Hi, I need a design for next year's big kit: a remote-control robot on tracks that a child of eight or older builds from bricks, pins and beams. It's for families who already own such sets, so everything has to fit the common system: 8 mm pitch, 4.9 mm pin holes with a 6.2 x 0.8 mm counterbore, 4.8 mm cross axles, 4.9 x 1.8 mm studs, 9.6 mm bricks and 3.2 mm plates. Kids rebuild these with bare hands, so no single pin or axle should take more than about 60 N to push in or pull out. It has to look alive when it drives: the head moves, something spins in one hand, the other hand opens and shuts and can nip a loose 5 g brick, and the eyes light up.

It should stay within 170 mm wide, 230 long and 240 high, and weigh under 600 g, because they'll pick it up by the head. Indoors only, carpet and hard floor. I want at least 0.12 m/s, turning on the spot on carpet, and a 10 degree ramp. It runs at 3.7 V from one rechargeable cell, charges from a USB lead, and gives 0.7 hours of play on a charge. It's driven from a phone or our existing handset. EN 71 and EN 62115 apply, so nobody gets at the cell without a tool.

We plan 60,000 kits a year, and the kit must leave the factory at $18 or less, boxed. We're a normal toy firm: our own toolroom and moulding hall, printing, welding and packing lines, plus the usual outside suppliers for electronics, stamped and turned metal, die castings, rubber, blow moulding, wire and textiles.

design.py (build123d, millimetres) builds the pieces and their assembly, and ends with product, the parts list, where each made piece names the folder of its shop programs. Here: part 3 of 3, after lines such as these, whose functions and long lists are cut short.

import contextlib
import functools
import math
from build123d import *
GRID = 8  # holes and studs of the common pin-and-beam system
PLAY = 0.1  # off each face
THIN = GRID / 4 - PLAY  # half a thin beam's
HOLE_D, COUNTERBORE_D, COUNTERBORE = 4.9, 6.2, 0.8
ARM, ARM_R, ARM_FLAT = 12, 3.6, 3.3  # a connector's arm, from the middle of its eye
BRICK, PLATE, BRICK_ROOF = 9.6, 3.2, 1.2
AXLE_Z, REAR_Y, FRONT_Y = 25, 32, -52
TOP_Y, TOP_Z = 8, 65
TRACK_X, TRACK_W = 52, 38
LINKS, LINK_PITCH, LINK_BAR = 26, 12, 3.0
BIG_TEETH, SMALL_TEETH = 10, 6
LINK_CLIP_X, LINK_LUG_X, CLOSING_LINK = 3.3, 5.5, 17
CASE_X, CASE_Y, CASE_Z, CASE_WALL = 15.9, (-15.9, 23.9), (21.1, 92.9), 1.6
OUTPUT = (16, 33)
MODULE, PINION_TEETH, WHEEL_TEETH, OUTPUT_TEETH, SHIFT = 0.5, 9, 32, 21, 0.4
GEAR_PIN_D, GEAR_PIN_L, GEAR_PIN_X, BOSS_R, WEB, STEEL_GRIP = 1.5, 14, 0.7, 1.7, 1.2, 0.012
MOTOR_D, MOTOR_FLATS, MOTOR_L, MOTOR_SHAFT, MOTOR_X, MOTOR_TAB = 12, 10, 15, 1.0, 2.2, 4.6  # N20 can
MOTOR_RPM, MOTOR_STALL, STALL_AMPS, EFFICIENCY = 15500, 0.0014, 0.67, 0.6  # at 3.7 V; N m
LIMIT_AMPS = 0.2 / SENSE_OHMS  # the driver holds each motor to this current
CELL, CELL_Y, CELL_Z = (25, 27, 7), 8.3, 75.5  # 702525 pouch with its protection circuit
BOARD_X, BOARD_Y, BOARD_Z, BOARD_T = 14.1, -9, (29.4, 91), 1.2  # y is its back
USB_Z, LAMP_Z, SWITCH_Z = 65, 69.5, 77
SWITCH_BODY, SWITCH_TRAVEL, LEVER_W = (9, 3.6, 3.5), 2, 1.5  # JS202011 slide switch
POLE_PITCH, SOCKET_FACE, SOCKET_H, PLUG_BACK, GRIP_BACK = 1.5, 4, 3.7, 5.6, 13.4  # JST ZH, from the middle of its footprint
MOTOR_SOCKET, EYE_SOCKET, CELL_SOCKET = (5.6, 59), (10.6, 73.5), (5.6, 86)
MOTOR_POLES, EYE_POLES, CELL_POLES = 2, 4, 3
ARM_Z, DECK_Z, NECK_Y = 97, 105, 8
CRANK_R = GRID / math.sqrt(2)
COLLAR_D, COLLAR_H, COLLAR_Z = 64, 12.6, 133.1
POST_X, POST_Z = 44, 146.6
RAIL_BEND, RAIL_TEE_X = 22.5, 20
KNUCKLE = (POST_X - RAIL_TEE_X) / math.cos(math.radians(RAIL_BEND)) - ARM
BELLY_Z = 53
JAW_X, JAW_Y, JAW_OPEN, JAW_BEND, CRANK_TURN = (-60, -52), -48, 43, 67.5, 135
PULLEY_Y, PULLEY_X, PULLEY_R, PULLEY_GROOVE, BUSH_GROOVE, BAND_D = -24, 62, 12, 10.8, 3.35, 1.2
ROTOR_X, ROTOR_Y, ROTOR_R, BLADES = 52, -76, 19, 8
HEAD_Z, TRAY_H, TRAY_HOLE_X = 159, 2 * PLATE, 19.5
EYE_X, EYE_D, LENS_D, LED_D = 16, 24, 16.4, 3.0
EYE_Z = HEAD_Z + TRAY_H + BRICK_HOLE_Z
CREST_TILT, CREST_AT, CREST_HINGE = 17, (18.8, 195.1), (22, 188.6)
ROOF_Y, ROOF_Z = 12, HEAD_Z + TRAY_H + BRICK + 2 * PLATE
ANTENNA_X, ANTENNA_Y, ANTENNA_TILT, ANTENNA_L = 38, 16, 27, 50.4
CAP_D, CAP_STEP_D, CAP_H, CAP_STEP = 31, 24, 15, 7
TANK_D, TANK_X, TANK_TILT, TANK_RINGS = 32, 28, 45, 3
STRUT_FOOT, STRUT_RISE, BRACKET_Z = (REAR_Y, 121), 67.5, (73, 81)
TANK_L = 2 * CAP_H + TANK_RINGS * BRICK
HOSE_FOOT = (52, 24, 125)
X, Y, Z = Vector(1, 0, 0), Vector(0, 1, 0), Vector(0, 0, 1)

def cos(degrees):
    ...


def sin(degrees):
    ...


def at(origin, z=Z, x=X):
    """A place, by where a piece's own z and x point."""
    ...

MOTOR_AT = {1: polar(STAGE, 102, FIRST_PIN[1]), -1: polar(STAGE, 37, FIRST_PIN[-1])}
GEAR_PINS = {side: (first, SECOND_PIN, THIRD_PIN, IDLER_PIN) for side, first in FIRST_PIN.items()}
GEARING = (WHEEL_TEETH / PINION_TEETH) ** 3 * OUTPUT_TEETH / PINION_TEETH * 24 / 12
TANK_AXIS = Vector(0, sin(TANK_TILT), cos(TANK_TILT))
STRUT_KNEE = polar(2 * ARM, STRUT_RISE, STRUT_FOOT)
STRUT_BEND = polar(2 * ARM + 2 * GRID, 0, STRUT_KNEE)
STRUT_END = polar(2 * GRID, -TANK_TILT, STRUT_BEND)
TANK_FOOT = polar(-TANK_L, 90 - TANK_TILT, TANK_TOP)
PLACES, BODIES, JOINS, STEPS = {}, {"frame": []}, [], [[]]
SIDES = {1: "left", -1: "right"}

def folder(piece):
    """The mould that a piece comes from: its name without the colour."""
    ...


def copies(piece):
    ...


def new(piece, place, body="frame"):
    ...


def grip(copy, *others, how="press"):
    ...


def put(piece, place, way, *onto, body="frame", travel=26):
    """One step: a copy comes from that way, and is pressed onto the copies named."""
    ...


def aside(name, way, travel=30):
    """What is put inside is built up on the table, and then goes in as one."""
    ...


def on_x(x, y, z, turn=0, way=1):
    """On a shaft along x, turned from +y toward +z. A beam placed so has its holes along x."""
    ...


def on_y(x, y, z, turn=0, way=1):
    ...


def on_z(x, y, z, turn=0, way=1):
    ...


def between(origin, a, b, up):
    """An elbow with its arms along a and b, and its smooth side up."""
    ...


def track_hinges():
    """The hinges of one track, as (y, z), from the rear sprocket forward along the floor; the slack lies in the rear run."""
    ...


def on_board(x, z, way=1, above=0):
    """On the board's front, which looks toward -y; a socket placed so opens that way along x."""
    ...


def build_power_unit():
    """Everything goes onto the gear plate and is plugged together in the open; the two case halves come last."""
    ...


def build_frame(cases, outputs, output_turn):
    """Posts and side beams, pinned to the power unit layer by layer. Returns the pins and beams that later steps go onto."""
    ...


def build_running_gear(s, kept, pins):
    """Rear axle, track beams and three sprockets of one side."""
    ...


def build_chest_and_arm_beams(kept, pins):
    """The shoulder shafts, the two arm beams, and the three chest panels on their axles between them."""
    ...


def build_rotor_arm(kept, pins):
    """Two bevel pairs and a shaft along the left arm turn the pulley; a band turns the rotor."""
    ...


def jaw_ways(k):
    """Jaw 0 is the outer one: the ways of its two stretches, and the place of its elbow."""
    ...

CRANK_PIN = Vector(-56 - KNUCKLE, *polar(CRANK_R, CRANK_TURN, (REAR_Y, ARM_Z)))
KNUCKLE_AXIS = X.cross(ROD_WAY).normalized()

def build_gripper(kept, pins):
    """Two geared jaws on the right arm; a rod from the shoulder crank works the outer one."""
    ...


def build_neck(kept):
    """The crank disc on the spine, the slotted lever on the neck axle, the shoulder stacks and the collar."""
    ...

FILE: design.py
def build_collar_rail(kept):
    """The grey rail round the collar: two posts, four elbows and two knuckles."""
    ahead, up = Vector(0, -cos(RAIL_BEND), -sin(RAIL_BEND)), Vector(0, -sin(RAIL_BEND), cos(RAIL_BEND))
    bend, reach = Vector(0, -2 * GRID, POST_Z), ARM + KNUCKLE
    middle = bend + ahead * reach * (1 + sin(RAIL_BEND))
    joiner = put("Joiner", at(middle, X, up), None)
    for s in SIDES:
        back, corner = s * X * cos(RAIL_BEND) - ahead * sin(RAIL_BEND), bend + s * X * POST_X + ahead * reach
        tee = put("Elbow 157", between(middle + s * X * RAIL_TEE_X, -s * X, back, up), s * X, joiner)
        put("Knuckle tongue", at(corner, up, -back), back, tee)
        fork = put("Knuckle fork", at(corner, up, -ahead), -ahead)
        put("Knuckle pin", at(corner, up), up, fork)
        elbow_copy = put("Elbow 157", between(bend + s * X * POST_X, Y, ahead, s * X), -ahead, fork)
        post = put("Post eye", at((s * POST_X, 0, POST_Z), Y, -Z), Y, elbow_copy, kept[s, "grille"])
        put("Post sleeve", on_z(s * POST_X, 0, 133 + BRICK / 2), -Z, post)
        put("Sleeve", on_z(s * POST_X, 0, 129), -Z, post)


def build_head(neck):
    """Bricks on a tray, the eyes, the crest, keyed to the roof by an axle, and the antennas."""
    def lay(piece, x, y, z, *onto, turn=0):
        return put(piece, on_z(x, y, z, turn), Z, *onto, body="head", travel=16)

    def crest(x, along, above, turn=1):
        u, n = Vector(0, cos(CREST_TILT), sin(CREST_TILT)), Vector(0, -sin(CREST_TILT), cos(CREST_TILT))
        return at(Vector(x, *CREST_AT) + u * along + n * above, n, turn * X), n

    floor, second, top = HEAD_Z + TRAY_H, HEAD_Z + TRAY_H + BRICK, ROOF_Z + PLATE
    tray = put("Head tray", Pos(0, NECK_Y, HEAD_Z), Z, neck, body="head")
    put("Bush, grey", on_z(0, NECK_Y, floor + GRID / 2), Z, neck, body="head")  # keeps the tray on the neck when the robot is lifted by its head
    face = lay("Face brick", 0, -8, floor, tray)
    for s in SIDES:  # while the head is open: each LED comes up through the tray on its lead, and goes into its eye from behind
        rim = put("Eye rim", at((s * EYE_X, -12, EYE_Z), -Y), -Y, face, body="head")
        put("Lens", at((s * EYE_X, -13.5, EYE_Z), -Y), -Y, rim, body="head")
        put("LED", at((s * EYE_X, -6.2, EYE_Z), -Y), Y, rim, body="head", travel=12)
    lay("Tile 1x6", 0, -8, ROOF_Z, lay("Plate 1x6", 0, -8, second + PLATE, lay("Plate 1x6", 0, -8, second, face)))
    nape = lay("Side stud brick", 0, 24, floor, tray)
    back = [nape, lay("Brick 1x6", 0, 16, floor, tray), *[lay("Brick 1x1", s * 20, 24, floor, tray) for s in SIDES]]
    roof = lay("Roof plate", 0, ROOF_Y, ROOF_Z, lay("Plate 2x6, white", 0, 20, second + PLATE, lay("Plate 2x6, yellow", 0, 20, second, *back)))
    crest_plate = put("Crest plate", *crest(0, -GRID, -PLATE), body="head")
    put("Axle 3", on_x(-ARM, *CREST_HINGE, CREST_TILT), X, roof, crest_plate, body="head", travel=38)
    blocks = []
    for s, name in SIDES.items():
        put("Crest slope", *crest(s * GRID, -2 * GRID, 0, -1), crest_plate, body="head")
        blocks.append(put("Inverted slope", *crest(s * GRID, GRID / 2, 0), crest_plate, body="head"))
        lay("Cheek", s * 28, 0, second, lay("Brick 1x3", s * 28, 0, floor, tray, turn=90), turn=-90 * s)
        ear = lay("Antenna brick", s * 28, ANTENNA_Y + 4, floor, tray, turn=90)
        lay("Rear cheek", s * 28, ANTENNA_Y + 4, second, ear, turn=-90 * s)
        strip_copy = lay("Plate 1x4", s * 20, ROOF_Y, top, roof, turn=90)
        lay("Tile 1x2", s * 20, ROOF_Y - GRID, top + PLATE, strip_copy, turn=90)
        lay("Side slope", s * 20, ROOF_Y + GRID, top + PLATE, strip_copy, turn=-90 * s)
        put("Rear slope", at((s * GRID, 28, EYE_Z + GRID), Y, -X), Y, nape, body="head")
        lean_back = Vector(0, sin(ANTENNA_TILT), cos(ANTENNA_TILT))
        with aside(f"{name} antenna", s * X):
            pivot = put("Stop axle 2", on_x(s * (ANTENNA_X + THIN + COUNTERBORE), ANTENNA_Y, EYE_Z, 0, -s), None, ear, body="head")
            foot = put("Antenna foot", on_x(s * ANTENNA_X, ANTENNA_Y, EYE_Z, 90 - ANTENNA_TILT), -s * X, body=f"{name} antenna")
            put("Half bush, orange", on_x(s * (ANTENNA_X - 2 * THIN - PLAY), ANTENNA_Y, EYE_Z), -s * X, pivot, body="head")
            put("Antenna bar", at(Vector(s * ANTENNA_X, ANTENNA_Y, EYE_Z) + lean_back * 14, lean_back), lean_back, foot, body=f"{name} antenna")
    put("Tile 2x4", *crest(0, GRID, 2 * PLATE), *blocks, body="head")


def build_tank(s, kept):
    """A tank with its strut, then the fin and the hose of that side."""
    x, t, across = s * TANK_X, TANK_AXIS, Vector(0, -cos(TANK_TILT), sin(TANK_TILT))
    along = lambda mm, way=1: at(Vector(x, *TANK_FOOT) + t * mm, way * t, across)
    rise = Vector(0, cos(STRUT_RISE), sin(STRUT_RISE))
    with aside(f"{SIDES[s]} tank", t):
        core = put("Axle 9", along(-GRID), None, kept[s, "bracket"])
        put("Cap", along(CAP_H, -1), -t, core)
        for k in range(TANK_RINGS):
            put("Tank ring", along(CAP_H + BRICK * (k + 0.5)), t, core, travel=52)
        cap = put("Cap", along(TANK_L - CAP_H), t, core)
        end = put("Pin cross eye", at((x, *STRUT_END), across, -t), t, cap)
        bend = put("Elbow 135", between((x, *STRUT_BEND), -Y, -across, s * X), across, end)
        joiner = put("Joiner", on_y(x, STRUT_KNEE[0] + ARM + GRID, STRUT_KNEE[1]), -Y, bend)
        knee = put("Elbow 112", between((x, *STRUT_KNEE), Y, -rise, s * X), -Y, joiner)
        foot = put("Connector", on_x(x, *STRUT_FOOT, STRUT_RISE), -rise, knee)
    spacer = put("Spacer", on_x(x + s * GRID, *STRUT_FOOT), Y, travel=12)
    put("Head pin", on_x(s * 48, *STRUT_FOOT, 0, -s), s * X, kept[s, "block"], spacer, foot)
    stub_eye = put("Pin cross eye", at((s * HOSE_FOOT[0], HOSE_FOOT[1], HOSE_FOOT[2] - 4), Z, -s * X), s * X, kept[s, "block"])
    stub = put("Axle 2", on_z(s * HOSE_FOOT[0], HOSE_FOOT[1], HOSE_FOOT[2] - GRID), Z, stub_eye)
    put(f"{SIDES[s].title()} fin", on_x(s * 44, 40, 125), Z, kept[s, "block"])
    tube = new(f"{SIDES[s].title()} hose", Pos())
    grip(tube, stub, core)
    STEPS[-1].append({"put": [tube], "in_place": "threaded"})  # bent, and pushed on at both ends


def build_track(s):
    """Each link is clipped from outside onto the bar of the one before; the last, on the slope, is swung shut."""
    hinges, links = track_hinges(), []
    for k in range(1, LINKS + 1):
        a, b = hinges[(CLOSING_LINK - k) % LINKS], hinges[(CLOSING_LINK - k + 1) % LINKS]
        ahead = Vector(0, b[0] - a[0], b[1] - a[1]).normalized()
        out = X.cross(ahead)
        links.append(put("Track link", at((s * TRACK_X, *a), -out, -X), out, travel=9))
    swung = [list(out.rotate(Axis.X, 50) * 4), list(s * X * 45)]
    STEPS[-1][-1] = {"put": links[-1:], "turn": {"at": [s * TRACK_X, *b], "axis": list(X), "angle": 50}, "path": swung}
    for a, b in zip(links, links[1:] + links[:1]):
        grip(a, b, how="snap")


def build():
    with aside("power unit", None):
        cases, outputs, output_turn = build_power_unit()
    kept, pins = build_frame(cases, outputs, output_turn)
    for s in SIDES:
        build_running_gear(s, kept, pins)
        put("Belly cover", at((0, CASE_Y[0] - PLAY, BELLY_Z), -Y, s * X), -Y, *cases.values())
    build_chest_and_arm_beams(kept, pins)
    build_rotor_arm(kept, pins)
    build_gripper(kept, pins)
    neck = build_neck(kept)
    with aside("collar rail", Z):
        build_collar_rail(kept)
    build_head(neck)
    # The eyes' plug drops through the collar's front window, behind the breast panel, and goes into the case's left front corner
    put("Eye plug", on_board(*EYE_SOCKET), X, "Eye socket-1", travel=8)
    for s in SIDES:
        build_tank(s, kept)
    for s in SIDES:
        build_track(s)


YELLOW, ORANGE, WHITE, TAN = "#f4c400 plastic", "#f07614 plastic", "#f2f0ed plastic", "#d8bf8a plastic"
GREY, DARK, BLACK = "#b0afb5 plastic", "#4c4c52 plastic", "#151516 plastic"
MOULDED = {
    "ABS": {
        YELLOW: "Beam 5, yellow; Beam 7; Beam 8; Beam 9; Half bush, yellow; Neck block; Breast panel; Chest panel; Shoulder panel; Left fairing; Right fairing; "
        "Brick 1x1; Plate 2x6, yellow; Plate 1x4; Tile 1x2; Tile 2x4; Roof plate; Crest plate; Crest slope; Rear slope; Inverted slope; Side stud brick",
        ORANGE: "Beam 2, orange; Beam 3, orange; Beam 4; Beam 11, orange; Arm beam; Thin beam 5; Guard beam; Rail; Bevel fork; Grille; Shoulder block; "
        "Sleeve; Half bush, orange; Pin eye; Hub connector; Jaw elbow; Rod eye; Large sprocket; Small sprocket; Pulley; Side slope; Eye rim",
        WHITE: "Left case; Right case; Gear plate; Deck frame; Deck block; Alternating beam; Chest beam; Beam 7, white; Beam 11, white; Post sleeve; Collar; Left fin; Right fin; "
        "Head tray; Face brick; Antenna brick; Brick 1x3; Brick 1x6; Plate 1x6; Plate 2x6, white; Tile 1x6; Cheek; Rear cheek",
        GREY: "Beam 2, grey; Beam 3, grey; Beam 5, grey; Tank bracket; Bush, grey; Half bush, grey; Joiner; Connector; Pin cross eye; Post eye; Elbow 112; Elbow 135; Elbow 157; "
        "Knuckle fork; Knuckle tongue; Jaw block; Finger; Rotor; Antenna foot; Antenna bar; Spacer; Switch knob",
        DARK: "Track beam; Bush, dark grey",
        BLACK: "Beam 3, black; Lower bearer; Upper bearer; Jaw carrier; Cap",
    },
    "acetal (POM)": {
        BLACK: "Track link; Pin 2; Pin 3; Head pin; Axle 2; Axle 6; Double bevel",
        ORANGE: "Pin 3.5",
        GREY: "Pin 4; Stud pin; Knuckle pin; Axle 3; Axle 5; Axle 6.5; Axle 7; Axle 9; Axle 10.5; Axle 11; Stop axle 2; Gear 24, grey",
        DARK: "Gear 8; Gear 24, dark grey",
        TAN: "Axle pin; Axle 10; Stop axle 3; Stop axle 4.5; Stop axle 5; Bevel gear",
        WHITE: "Compound gear; Idler gear",
    },
    "PA6": {BLACK: "Gear 12", WHITE: "Motor pinion; Output gear"},
    "PC": {"clear #a9a59f plastic": "Belly cover", "clear #2fb4dc plastic": "Tank ring; Lens"},
}
MOTOR = "brushed DC motor, N20 can, 1 mm shaft with a flat, 3.7 V 0.6 W, 15500 rpm"
SWITCH = "slide switch C&K JS202011JCQN, 6 V 0.3 A"
OTHERS = {
    "Board": {"folder": "board", "material": "FR4", "finish": "green plastic"},
    "Motor": {"bought": MOTOR, "material": "steel", "finish": "zinc steel", "grams": 5.4},
    "Motor shaft": {"bought": MOTOR, "material": "steel", "finish": "steel", "grams": 0.12},
    "Switch": {"bought": SWITCH, "material": "PA6", "finish": "zinc steel", "grams": 0.25},
    "Switch lever": {"bought": SWITCH, "material": "PA6", "finish": BLACK, "grams": 0.02},
    "Motor socket": {"bought": "socket JST S2B-ZR-SM4A-TF, 1 A", "material": "PA6", "finish": WHITE, "grams": 0.15},
    "Motor plug": {"bought": "plug JST ZHR-2, 1 A", "material": "PA6", "finish": WHITE, "grams": 0.07},
    "Cell socket": {"bought": "socket JST S3B-ZR-SM4A-TF, 1 A", "material": "PA6", "finish": WHITE, "grams": 0.19},
    "Cell plug": {"bought": "plug JST ZHR-3, 1 A", "material": "PA6", "finish": WHITE, "grams": 0.09},
    "Eye socket": {"bought": "socket JST S4B-ZR-SM4A-TF, 1 A", "material": "PA6", "finish": WHITE, "grams": 0.23},
    "Eye plug": {"bought": "plug JST ZHR-4 with a moulded grip, 1 A", "material": "PA6", "finish": BLACK, "grams": 0.5},
    "Gear pin": {"bought": f"ISO2338 {GEAR_PIN_D}x{GEAR_PIN_L}"},
    "Case screw": {"bought": "TAPPING 2.2x9.5"},
    "Cell": {"bought": "lithium polymer cell 702525, 3.7 V 400 mAh 5C, with protection circuit and thermistor", "finish": "aluminium", "grams": 9},
    "Cell pad": {"bought": "self-adhesive foam pad 20 x 20 x 2", "material": "foam", "finish": "black rubber", "grams": 0.05},
    "LED": {"bought": "LED 3", "finish": "clear"},
    "Band": {"bought": "silicone rubber band 38 x 1.2", "material": "silicone", "finish": "#f4c400 rubber", "grams": 0.2},  # drawn stretched, by a quarter
    **{f"{name.title()} hose": {"bought": "corrugated PE tube 7 mm, cut to length", "material": "LDPE", "finish": ORANGE, "grams": 2.5, "flexible": True} for name in SIDES.values()},
}


def hinge(name, point, axis, on="frame", **more):
    return {"name": name, "type": "hinge", "on": on, "moves": name, "at": list(point), "axis": list(axis), **more}


def copy_in(body, piece, k=0):
    return [copy for copy in BODIES[body] if copy.startswith(piece)][k]


def geared(follower, gear, driver, pinion, ratio, k=0, j=0):
    return {"follows": follower, "drive": driver, "ratio": ratio, "between": [copy_in(follower, gear, k), copy_in(driver, pinion, j)]}


def track_drive(s):
    """Joints and couples of one side, from the rear axle back to its motor. The front and top sprockets run free, and the track turns them."""
    name = SIDES[s]
    rear, output, idler, motor = (f"{name} {body}" for body in ("track", "output", "idler", "motor"))
    stages = [f"{name} gear {k}" for k in (1, 2, 3)]
    spots = {rear: (REAR_Y, AXLE_Z), f"{name} front sprocket": (FRONT_Y, AXLE_Z), f"{name} top sprocket": (TOP_Y, TOP_Z)}
    joints = [hinge(body, (s * TRACK_X, *spot), X) for body, spot in spots.items()]
    joints += [hinge(body, (s * GRID, *spot), X) for body, spot in zip((motor, *stages, idler, output), (MOTOR_AT[s], *GEAR_PINS[s], OUTPUT))]
    stage = -WHEEL_TEETH / PINION_TEETH
    couples = [
        geared(output, "Gear 12", rear, "Gear 24", -24 / 12),
        geared(idler, "Idler gear", output, "Output gear", -OUTPUT_TEETH / WHEEL_TEETH),
        geared(stages[2], "Compound", idler, "Idler gear", stage),
        geared(stages[1], "Compound", stages[2], "Compound", stage),
        geared(stages[0], "Compound", stages[1], "Compound", stage),
        geared(motor, "Motor pinion", stages[0], "Compound", stage),
    ]
    stall = MOTOR_STALL * GEARING * EFFICIENCY
    torques = {"rated": round(stall / 4, 3), "peak": round(stall * LIMIT_AMPS / STALL_AMPS, 3)}
    drive = {"joint": rear, "by": [f"Motor-{1 + (s < 0)}", copy_in(motor, "Motor shaft")], **torques, "speed": round(MOTOR_RPM * 6 / GEARING)}
    return joints, couples, drive


def driven(degrees):
    """Both tracks run until the rear sprockets have turned so far."""
    ratios = {"track": 1, "front sprocket": 1, "top sprocket": BIG_TEETH / SMALL_TEETH}
    return {f"{name} {wheel}": degrees * ratio for name in SIDES.values() for wheel, ratio in ratios.items()}


def lead(colour, frame_way, head_way=()):
    """One stranded wire through (point, heading) stations."""
    stations = [("frame", *station) for station in frame_way] + [("head", *station) for station in head_way]
    return {"d": 0.7, "finish": f"{colour} rubber", "through": [[body, list(point), list(Vector(heading).normalized())] for body, point, heading in stations]}


def pole_at(spot, way, poles, pole, back=PLUG_BACK):
    """Where a wire leaves its plug; pole 0 is the lowest."""
    return Vector(way * (spot[0] + back), BOARD_Y - BOARD_T - SOCKET_H / 2, spot[1] + POLE_PITCH * (pole - (poles - 1) / 2))


def round_the_edge(start, way):
    """From a plug inside the case, back through the board's notch."""
    return [(start, way * X), (start + way * 2.2 * X + 2.2 * Y, Y)]


def eye_lead(s, pole):
    """From the plug, in a loose loop under the chest, up through the collar's front window and round the neck, to one leg of an LED."""
    k = 2 * (s < 0) + pole
    off, pair, start = 1.2 - 0.8 * k, 0.4 - 0.8 * pole, pole_at(EYE_SOCKET, 1, EYE_POLES, k, GRIP_BACK)
    loop = [(start, X), (start + 4 * X - 5 * Y, -Y), ((19 + off, -24, 82 + off), (-1, 0, 1)), ((5 + off, -22, 99), (-0.4, 0.3, 1))]
    collar = [((off, -13, COLLAR_Z), Z), ((s * 11, -12 - pair, COLLAR_Z + 7), (s, 0.4, 0.1)), ((s * 23 + pair, 3, COLLAR_Z + 15), (0, 0.5, 1))]
    head = [((s * TRAY_HOLE_X + pair, NECK_Y, HEAD_Z + 2), Z), ((s * TRAY_HOLE_X + pair, NECK_Y, HEAD_Z + TRAY_H), Z), ((s * EYE_X + 3 * pair, -2.4, EYE_Z), -Y)]
    return lead("black", loop + collar, head)


def motor_lead(s, pole):
    """From a plug, along the case's side, to a tab of the motor."""
    x, (y, z) = s * (MOTOR_X - MOTOR_L - 0.6), MOTOR_AT[s]
    way = round_the_edge(pole_at(MOTOR_SOCKET, -s, MOTOR_POLES, pole), -s)
    if s > 0:
        way += [((x, y + (1 - 2 * pole) * MOTOR_TAB, z - 0.5), Z)]
    elif pole:  # over the boss behind the can
        way += [((x, 0, z + 0.5), (0, 1, 0.3)), ((x, y + 1, z + 5.2), Y), ((x, y + MOTOR_TAB, z + 0.5), -Z)]
    else:
        way += [((x, -1, z - 1.2), (0, 1, 0.3)), ((x, y - MOTOR_TAB, z), Y)]
    return lead(("red", "black")[pole], way)


def cell_lead(pole):
    """From the plug, down through the bay's notch, to the cell's front edge: plus, minus and thermistor."""
    way = round_the_edge(pole_at(CELL_SOCKET, 1, CELL_POLES, pole), 1)
    end = CELL[0] / 2 - 1 - 1.1 * pole, CELL_Y - CELL[1] / 2 + 0.5, CELL_Z + CELL[2]
    return lead(("red", "black", "yellow")[pole], [*way, (end, (-0.4, 0.5, -1))])


if __name__ == "__main__":
    build()
    assembly = Compound(children=[
        *copies("Gear plate"),  # Gear plate
        *copies("Gear pin"),  # Gear pin
        *copies("Motor"),  # Motor
        *copies("Motor shaft"),  # Motor shaft
        *copies("Motor pinion"),  # Motor pinion
        *copies("Compound gear"),  # Compound gear
        *copies("Idler gear"),  # Idler gear
        *copies("Output gear"),  # Output gear
        *copies("Right case"),  # Right case
        *copies("Board"),  # Board
        *copies("Switch"),  # Switch
        *copies("Switch lever"),  # Switch lever
        *copies("Motor socket"),  # Motor socket
        *copies("Motor plug"),  # Motor plug
        *copies("Cell socket"),  # Cell socket
        *copies("Cell plug"),  # Cell plug
        *copies("Eye socket"),  # Eye socket
        *copies("Switch knob"),  # Switch knob
        *copies("Cell"),  # Cell
        *copies("Cell pad"),  # Cell pad
        *copies("Left case"),  # Left case
        *copies("Case screw"),  # Case screw
        *copies("Pin 3"),  # Pin 3
        *copies("Beam 2, grey"),  # Beam 2, grey
        *copies("Beam 3, grey"),  # Beam 3, grey
        *copies("Beam 11, orange"),  # Beam 11, orange
        *copies("Deck frame"),  # Deck frame
        *copies("Pin 4"),  # Pin 4
        *copies("Axle 3"),  # Axle 3
        *copies("Gear 12"),  # Gear 12
        *copies("Beam 7"),  # Beam 7
        *copies("Beam 5, yellow"),  # Beam 5, yellow
        *copies("Stop axle 4.5"),  # Stop axle 4.5
        *copies("Beam 5, grey"),  # Beam 5, grey
        *copies("Beam 9"),  # Beam 9
        *copies("Alternating beam"),  # Alternating beam
        *copies("Lower bearer"),  # Lower bearer
        *copies("Bevel fork"),  # Bevel fork
        *copies("Thin beam 5"),  # Thin beam 5
        *copies("Rail"),  # Rail
        *copies("Upper bearer"),  # Upper bearer
        *copies("Axle 9"),  # Axle 9
        *copies("Double bevel"),  # Double bevel
        *copies("Bevel gear"),  # Bevel gear
        *copies("Pin 2"),  # Pin 2
        *copies("Stop axle 5"),  # Stop axle 5
        *copies("Tank bracket"),  # Tank bracket
        *copies("Half bush, grey"),  # Half bush, grey
        *copies("Axle 7"),  # Axle 7
        *copies("Gear 24, dark grey"),  # Gear 24, dark grey
        *copies("Track beam"),  # Track beam
        *copies("Stop axle 3"),  # Stop axle 3
        *copies("Beam 4"),  # Beam 4
        *copies("Beam 3, black"),  # Beam 3, black
        *copies("Bush, dark grey"),  # Bush, dark grey
        *copies("Large sprocket"),  # Large sprocket
        *copies("Small sprocket"),  # Small sprocket
        *copies("Belly cover"),  # Belly cover
        *copies("Axle 6.5"),  # Axle 6.5
        *copies("Beam 11, white"),  # Beam 11, white
        *copies("Chest beam"),  # Chest beam
        *copies("Axle 10"),  # Axle 10
        *copies("Axle 11"),  # Axle 11
        *copies("Breast panel"),  # Breast panel
        *copies("Chest panel"),  # Chest panel
        *copies("Deck block"),  # Deck block
        *copies("Right fairing"),  # Right fairing
        *copies("Axle 6"),  # Axle 6
        *copies("Arm beam"),  # Arm beam
        *copies("Left fairing"),  # Left fairing
        *copies("Sleeve"),  # Sleeve
        *copies("Pin eye"),  # Pin eye
        *copies("Pulley"),  # Pulley
        *copies("Bush, grey"),  # Bush, grey
        *copies("Rotor"),  # Rotor
        *copies("Half bush, yellow"),  # Half bush, yellow
        *copies("Pin 3.5"),  # Pin 3.5
        *copies("Beam 3, orange"),  # Beam 3, orange
        *copies("Beam 2, orange"),  # Beam 2, orange
        *copies("Band"),  # Band
        *copies("Guard beam"),  # Guard beam
        *copies("Stud pin"),  # Stud pin
        *copies("Gear 24, grey"),  # Gear 24, grey
        *copies("Stop axle 2"),  # Stop axle 2
        *copies("Beam 7, white"),  # Beam 7, white
        *copies("Shoulder panel"),  # Shoulder panel
        *copies("Jaw carrier"),  # Jaw carrier
        *copies("Jaw elbow"),  # Jaw elbow
        *copies("Jaw block"),  # Jaw block
        *copies("Finger"),  # Finger
        *copies("Hub connector"),  # Hub connector
        *copies("Axle 5"),  # Axle 5
        *copies("Gear 8"),  # Gear 8
        *copies("Rod eye"),  # Rod eye
        *copies("Axle 10.5"),  # Axle 10.5
        *copies("Knuckle tongue"),  # Knuckle tongue
        *copies("Knuckle fork"),  # Knuckle fork
        *copies("Knuckle pin"),  # Knuckle pin
        *copies("Joiner"),  # Joiner
        *copies("Axle 2"),  # Axle 2
        *copies("Axle pin"),  # Axle pin
        *copies("Neck block"),  # Neck block
        *copies("Grille"),  # Grille
        *copies("Shoulder block"),  # Shoulder block
        *copies("Beam 8"),  # Beam 8
        *copies("Collar"),  # Collar
        *copies("Cap"),  # Cap
        *copies("Elbow 157"),  # Elbow 157
        *copies("Post eye"),  # Post eye
        *copies("Post sleeve"),  # Post sleeve
        *copies("Head tray"),  # Head tray
        *copies("Face brick"),  # Face brick
        *copies("Plate 1x6"),  # Plate 1x6
        *copies("Tile 1x6"),  # Tile 1x6
        *copies("Side stud brick"),  # Side stud brick
        *copies("Brick 1x6"),  # Brick 1x6
        *copies("Brick 1x1"),  # Brick 1x1
        *copies("Plate 2x6, yellow"),  # Plate 2x6, yellow
        *copies("Plate 2x6, white"),  # Plate 2x6, white
        *copies("Roof plate"),  # Roof plate
        *copies("Crest plate"),  # Crest plate
        *copies("Crest slope"),  # Crest slope
        *copies("Inverted slope"),  # Inverted slope
        *copies("Brick 1x3"),  # Brick 1x3
        *copies("Cheek"),  # Cheek
        *copies("Antenna brick"),  # Antenna brick
        *copies("Rear cheek"),  # Rear cheek
        *copies("Plate 1x4"),  # Plate 1x4
        *copies("Tile 1x2"),  # Tile 1x2
        *copies("Side slope"),  # Side slope
        *copies("Rear slope"),  # Rear slope
        *copies("Eye rim"),  # Eye rim
        *copies("Lens"),  # Lens
        *copies("LED"),  # LED
        *copies("Antenna foot"),  # Antenna foot
        *copies("Half bush, orange"),  # Half bush, orange
        *copies("Antenna bar"),  # Antenna bar
        *copies("Tile 2x4"),  # Tile 2x4
        *copies("Eye plug"),  # Eye plug
        *copies("Tank ring"),  # Tank ring
        *copies("Pin cross eye"),  # Pin cross eye
        *copies("Elbow 135"),  # Elbow 135
        *copies("Elbow 112"),  # Elbow 112
        *copies("Connector"),  # Connector
        *copies("Spacer"),  # Spacer
        *copies("Head pin"),  # Head pin
        *copies("Left fin"),  # Left fin
        *copies("Left hose"),  # Left hose
        *copies("Right fin"),  # Right fin
        *copies("Right hose"),  # Right hose
        *copies("Track link"),  # Track link
    ])

    left, right = (track_drive(s) for s in SIDES)
    product = {
        "name": "Building-brick tracked remote-control robot",
        "yearly": 60000,
        "pieces": {
            **{piece: {"folder": folder(piece), "material": material, "finish": finish} for material, colours in MOULDED.items() for finish, pieces in colours.items() for piece in pieces.split("; ")},
            **OTHERS,
        },
        "bodies": BODIES,
        "joins": JOINS,
        "joints": [
            *left[0],
            *right[0],
            hinge("spine", (0, REAR_Y, 61), Z),
            hinge("head", (0, NECK_Y, COLLAR_Z), Z),
            *[hinge(f"{name} shoulder", (s * 28, REAR_Y, ARM_Z), X) for s, name in SIDES.items()],
            hinge("arm shaft", (52, 8, ARM_Z), Y),
            hinge("pulley", (32, PULLEY_Y, ARM_Z), X),
            hinge("rotor", (ROTOR_X, ROTOR_Y, ARM_Z), X),
            hinge("crank knuckle", (-52, CRANK_PIN.Y, CRANK_PIN.Z), X, "right shoulder"),
            hinge("crank rod", CRANK_PIN, KNUCKLE_AXIS, "crank knuckle"),
            hinge("outer jaw", (JAW_X[0], JAW_Y, ARM_Z), Z),
            hinge("inner jaw", (JAW_X[1], JAW_Y, ARM_Z), Z),
            *[hinge(f"{name} antenna", (s * ANTENNA_X, ANTENNA_Y, EYE_Z), X, "head", range=[-130, 179], holds_by=[f"Stop axle 2-{2 + (s < 0)}", copy_in(f"{name} antenna", "Antenna foot")]) for s, name in SIDES.items()],
            {**hinge("switch", on_board(0, SWITCH_Z, above=SWITCH_BODY[2]).position, X, range=[-SWITCH_TRAVEL, 0], holds_by=["Switch lever-1", "Switch-1"]), "type": "slide"},
        ],
        "stops": [{"joint": "switch", "at": end, "between": ["Switch lever-1", "Switch-1"]} for end in (-SWITCH_TRAVEL, 0)],
        "couples": [
            *left[1],
            *right[1],
            geared("spine", "Bevel gear", "right track", "Bevel gear", 1),
            geared("left shoulder", "Double bevel", "spine", "Double bevel", 1),
            geared("right shoulder", "Double bevel", "spine", "Double bevel", -1),
            geared("arm shaft", "Bevel gear", "left shoulder", "Bevel gear", -1),
            geared("pulley", "Bevel gear", "arm shaft", "Bevel gear", 1, j=1),
            {"follows": "rotor", "drive": "pulley", "between": ["Half bush, yellow-1", "Pulley-1"], "belt": "Band-1"},
            geared("inner jaw", "Gear 8", "outer jaw", "Gear 8", -1),
        ],
        "loops": [
            {"between": ["head", "spine"], "type": "slot", "at": [0, REAR_Y + CRANK_R, 121], "axis": list(Z), "along": list(Y)},
            {"between": ["crank rod", "outer jaw"], "type": "ball", "at": list(jaw_ways(0)[2]), "axis": list(Z)},
        ],
        "rolls": {"along": list(-Y), "wheels": [[f"{name} track", copy_in(f"{name} track", "Large sprocket")] for name in SIDES.values()], "driven_by": "right track"},
        "drives": [left[2], right[2]],
        "tools": [{"on": "Finger-2", "at": [sum(JAW_X) / 2, -93, ARM_Z], "payload_kg": 0.005}],
        # Rails: VBUS, 5 V 0.2 A from the USB socket, feeds the charger, which watches the cell's thermistor and has a safety timer.
        # VBAT, 3.7 V 0.65 A, comes from the cell by the three cell leads, a keyed plug and a resettable fuse. VSW, VBAT behind a 4 A
        # MOSFET that the slide switch turns on, feeds the motor driver, the eyes and the regulator: the switch is the stop, and cuts
        # both drives. +3V0, 20 mA, feeds the radio module, whose antenna lies at the unit's foot, far from the cell and the motors.
        # Each motor hangs by its two motor leads and a keyed plug on one bridge of a DRV8411, which has dead time and a thermal
        # cut-out and holds it to 0.29 A, 0.47 W in a stall; the module reads both shunts, and drops a stalled drive after a second.
        # The eyes, 2 x 10 mA, hang by the eye leads and one keyed plug on a transistor. There are no brakes or encoders.
        # The cell is charged in place, with the upper belly cover off; it is changed only by opening the power unit.
        "cables": [*[wire(s, pole) for wire in (eye_lead, motor_lead) for s in SIDES for pole in (0, 1)], *map(cell_lead, range(CELL_POLES))],
        "order": STEPS[0],
        "show": [
            {"light": True, "seconds": 0.5},
            {"move": driven(540), "seconds": 3, "steady": True},
            {"move": driven(0), "seconds": 2.6, "steady": True},
        ],
        "spec": {"grams": 480, "size": [152, 200, 216], "volts": 3.7, "run_hours": 0.7},
    }
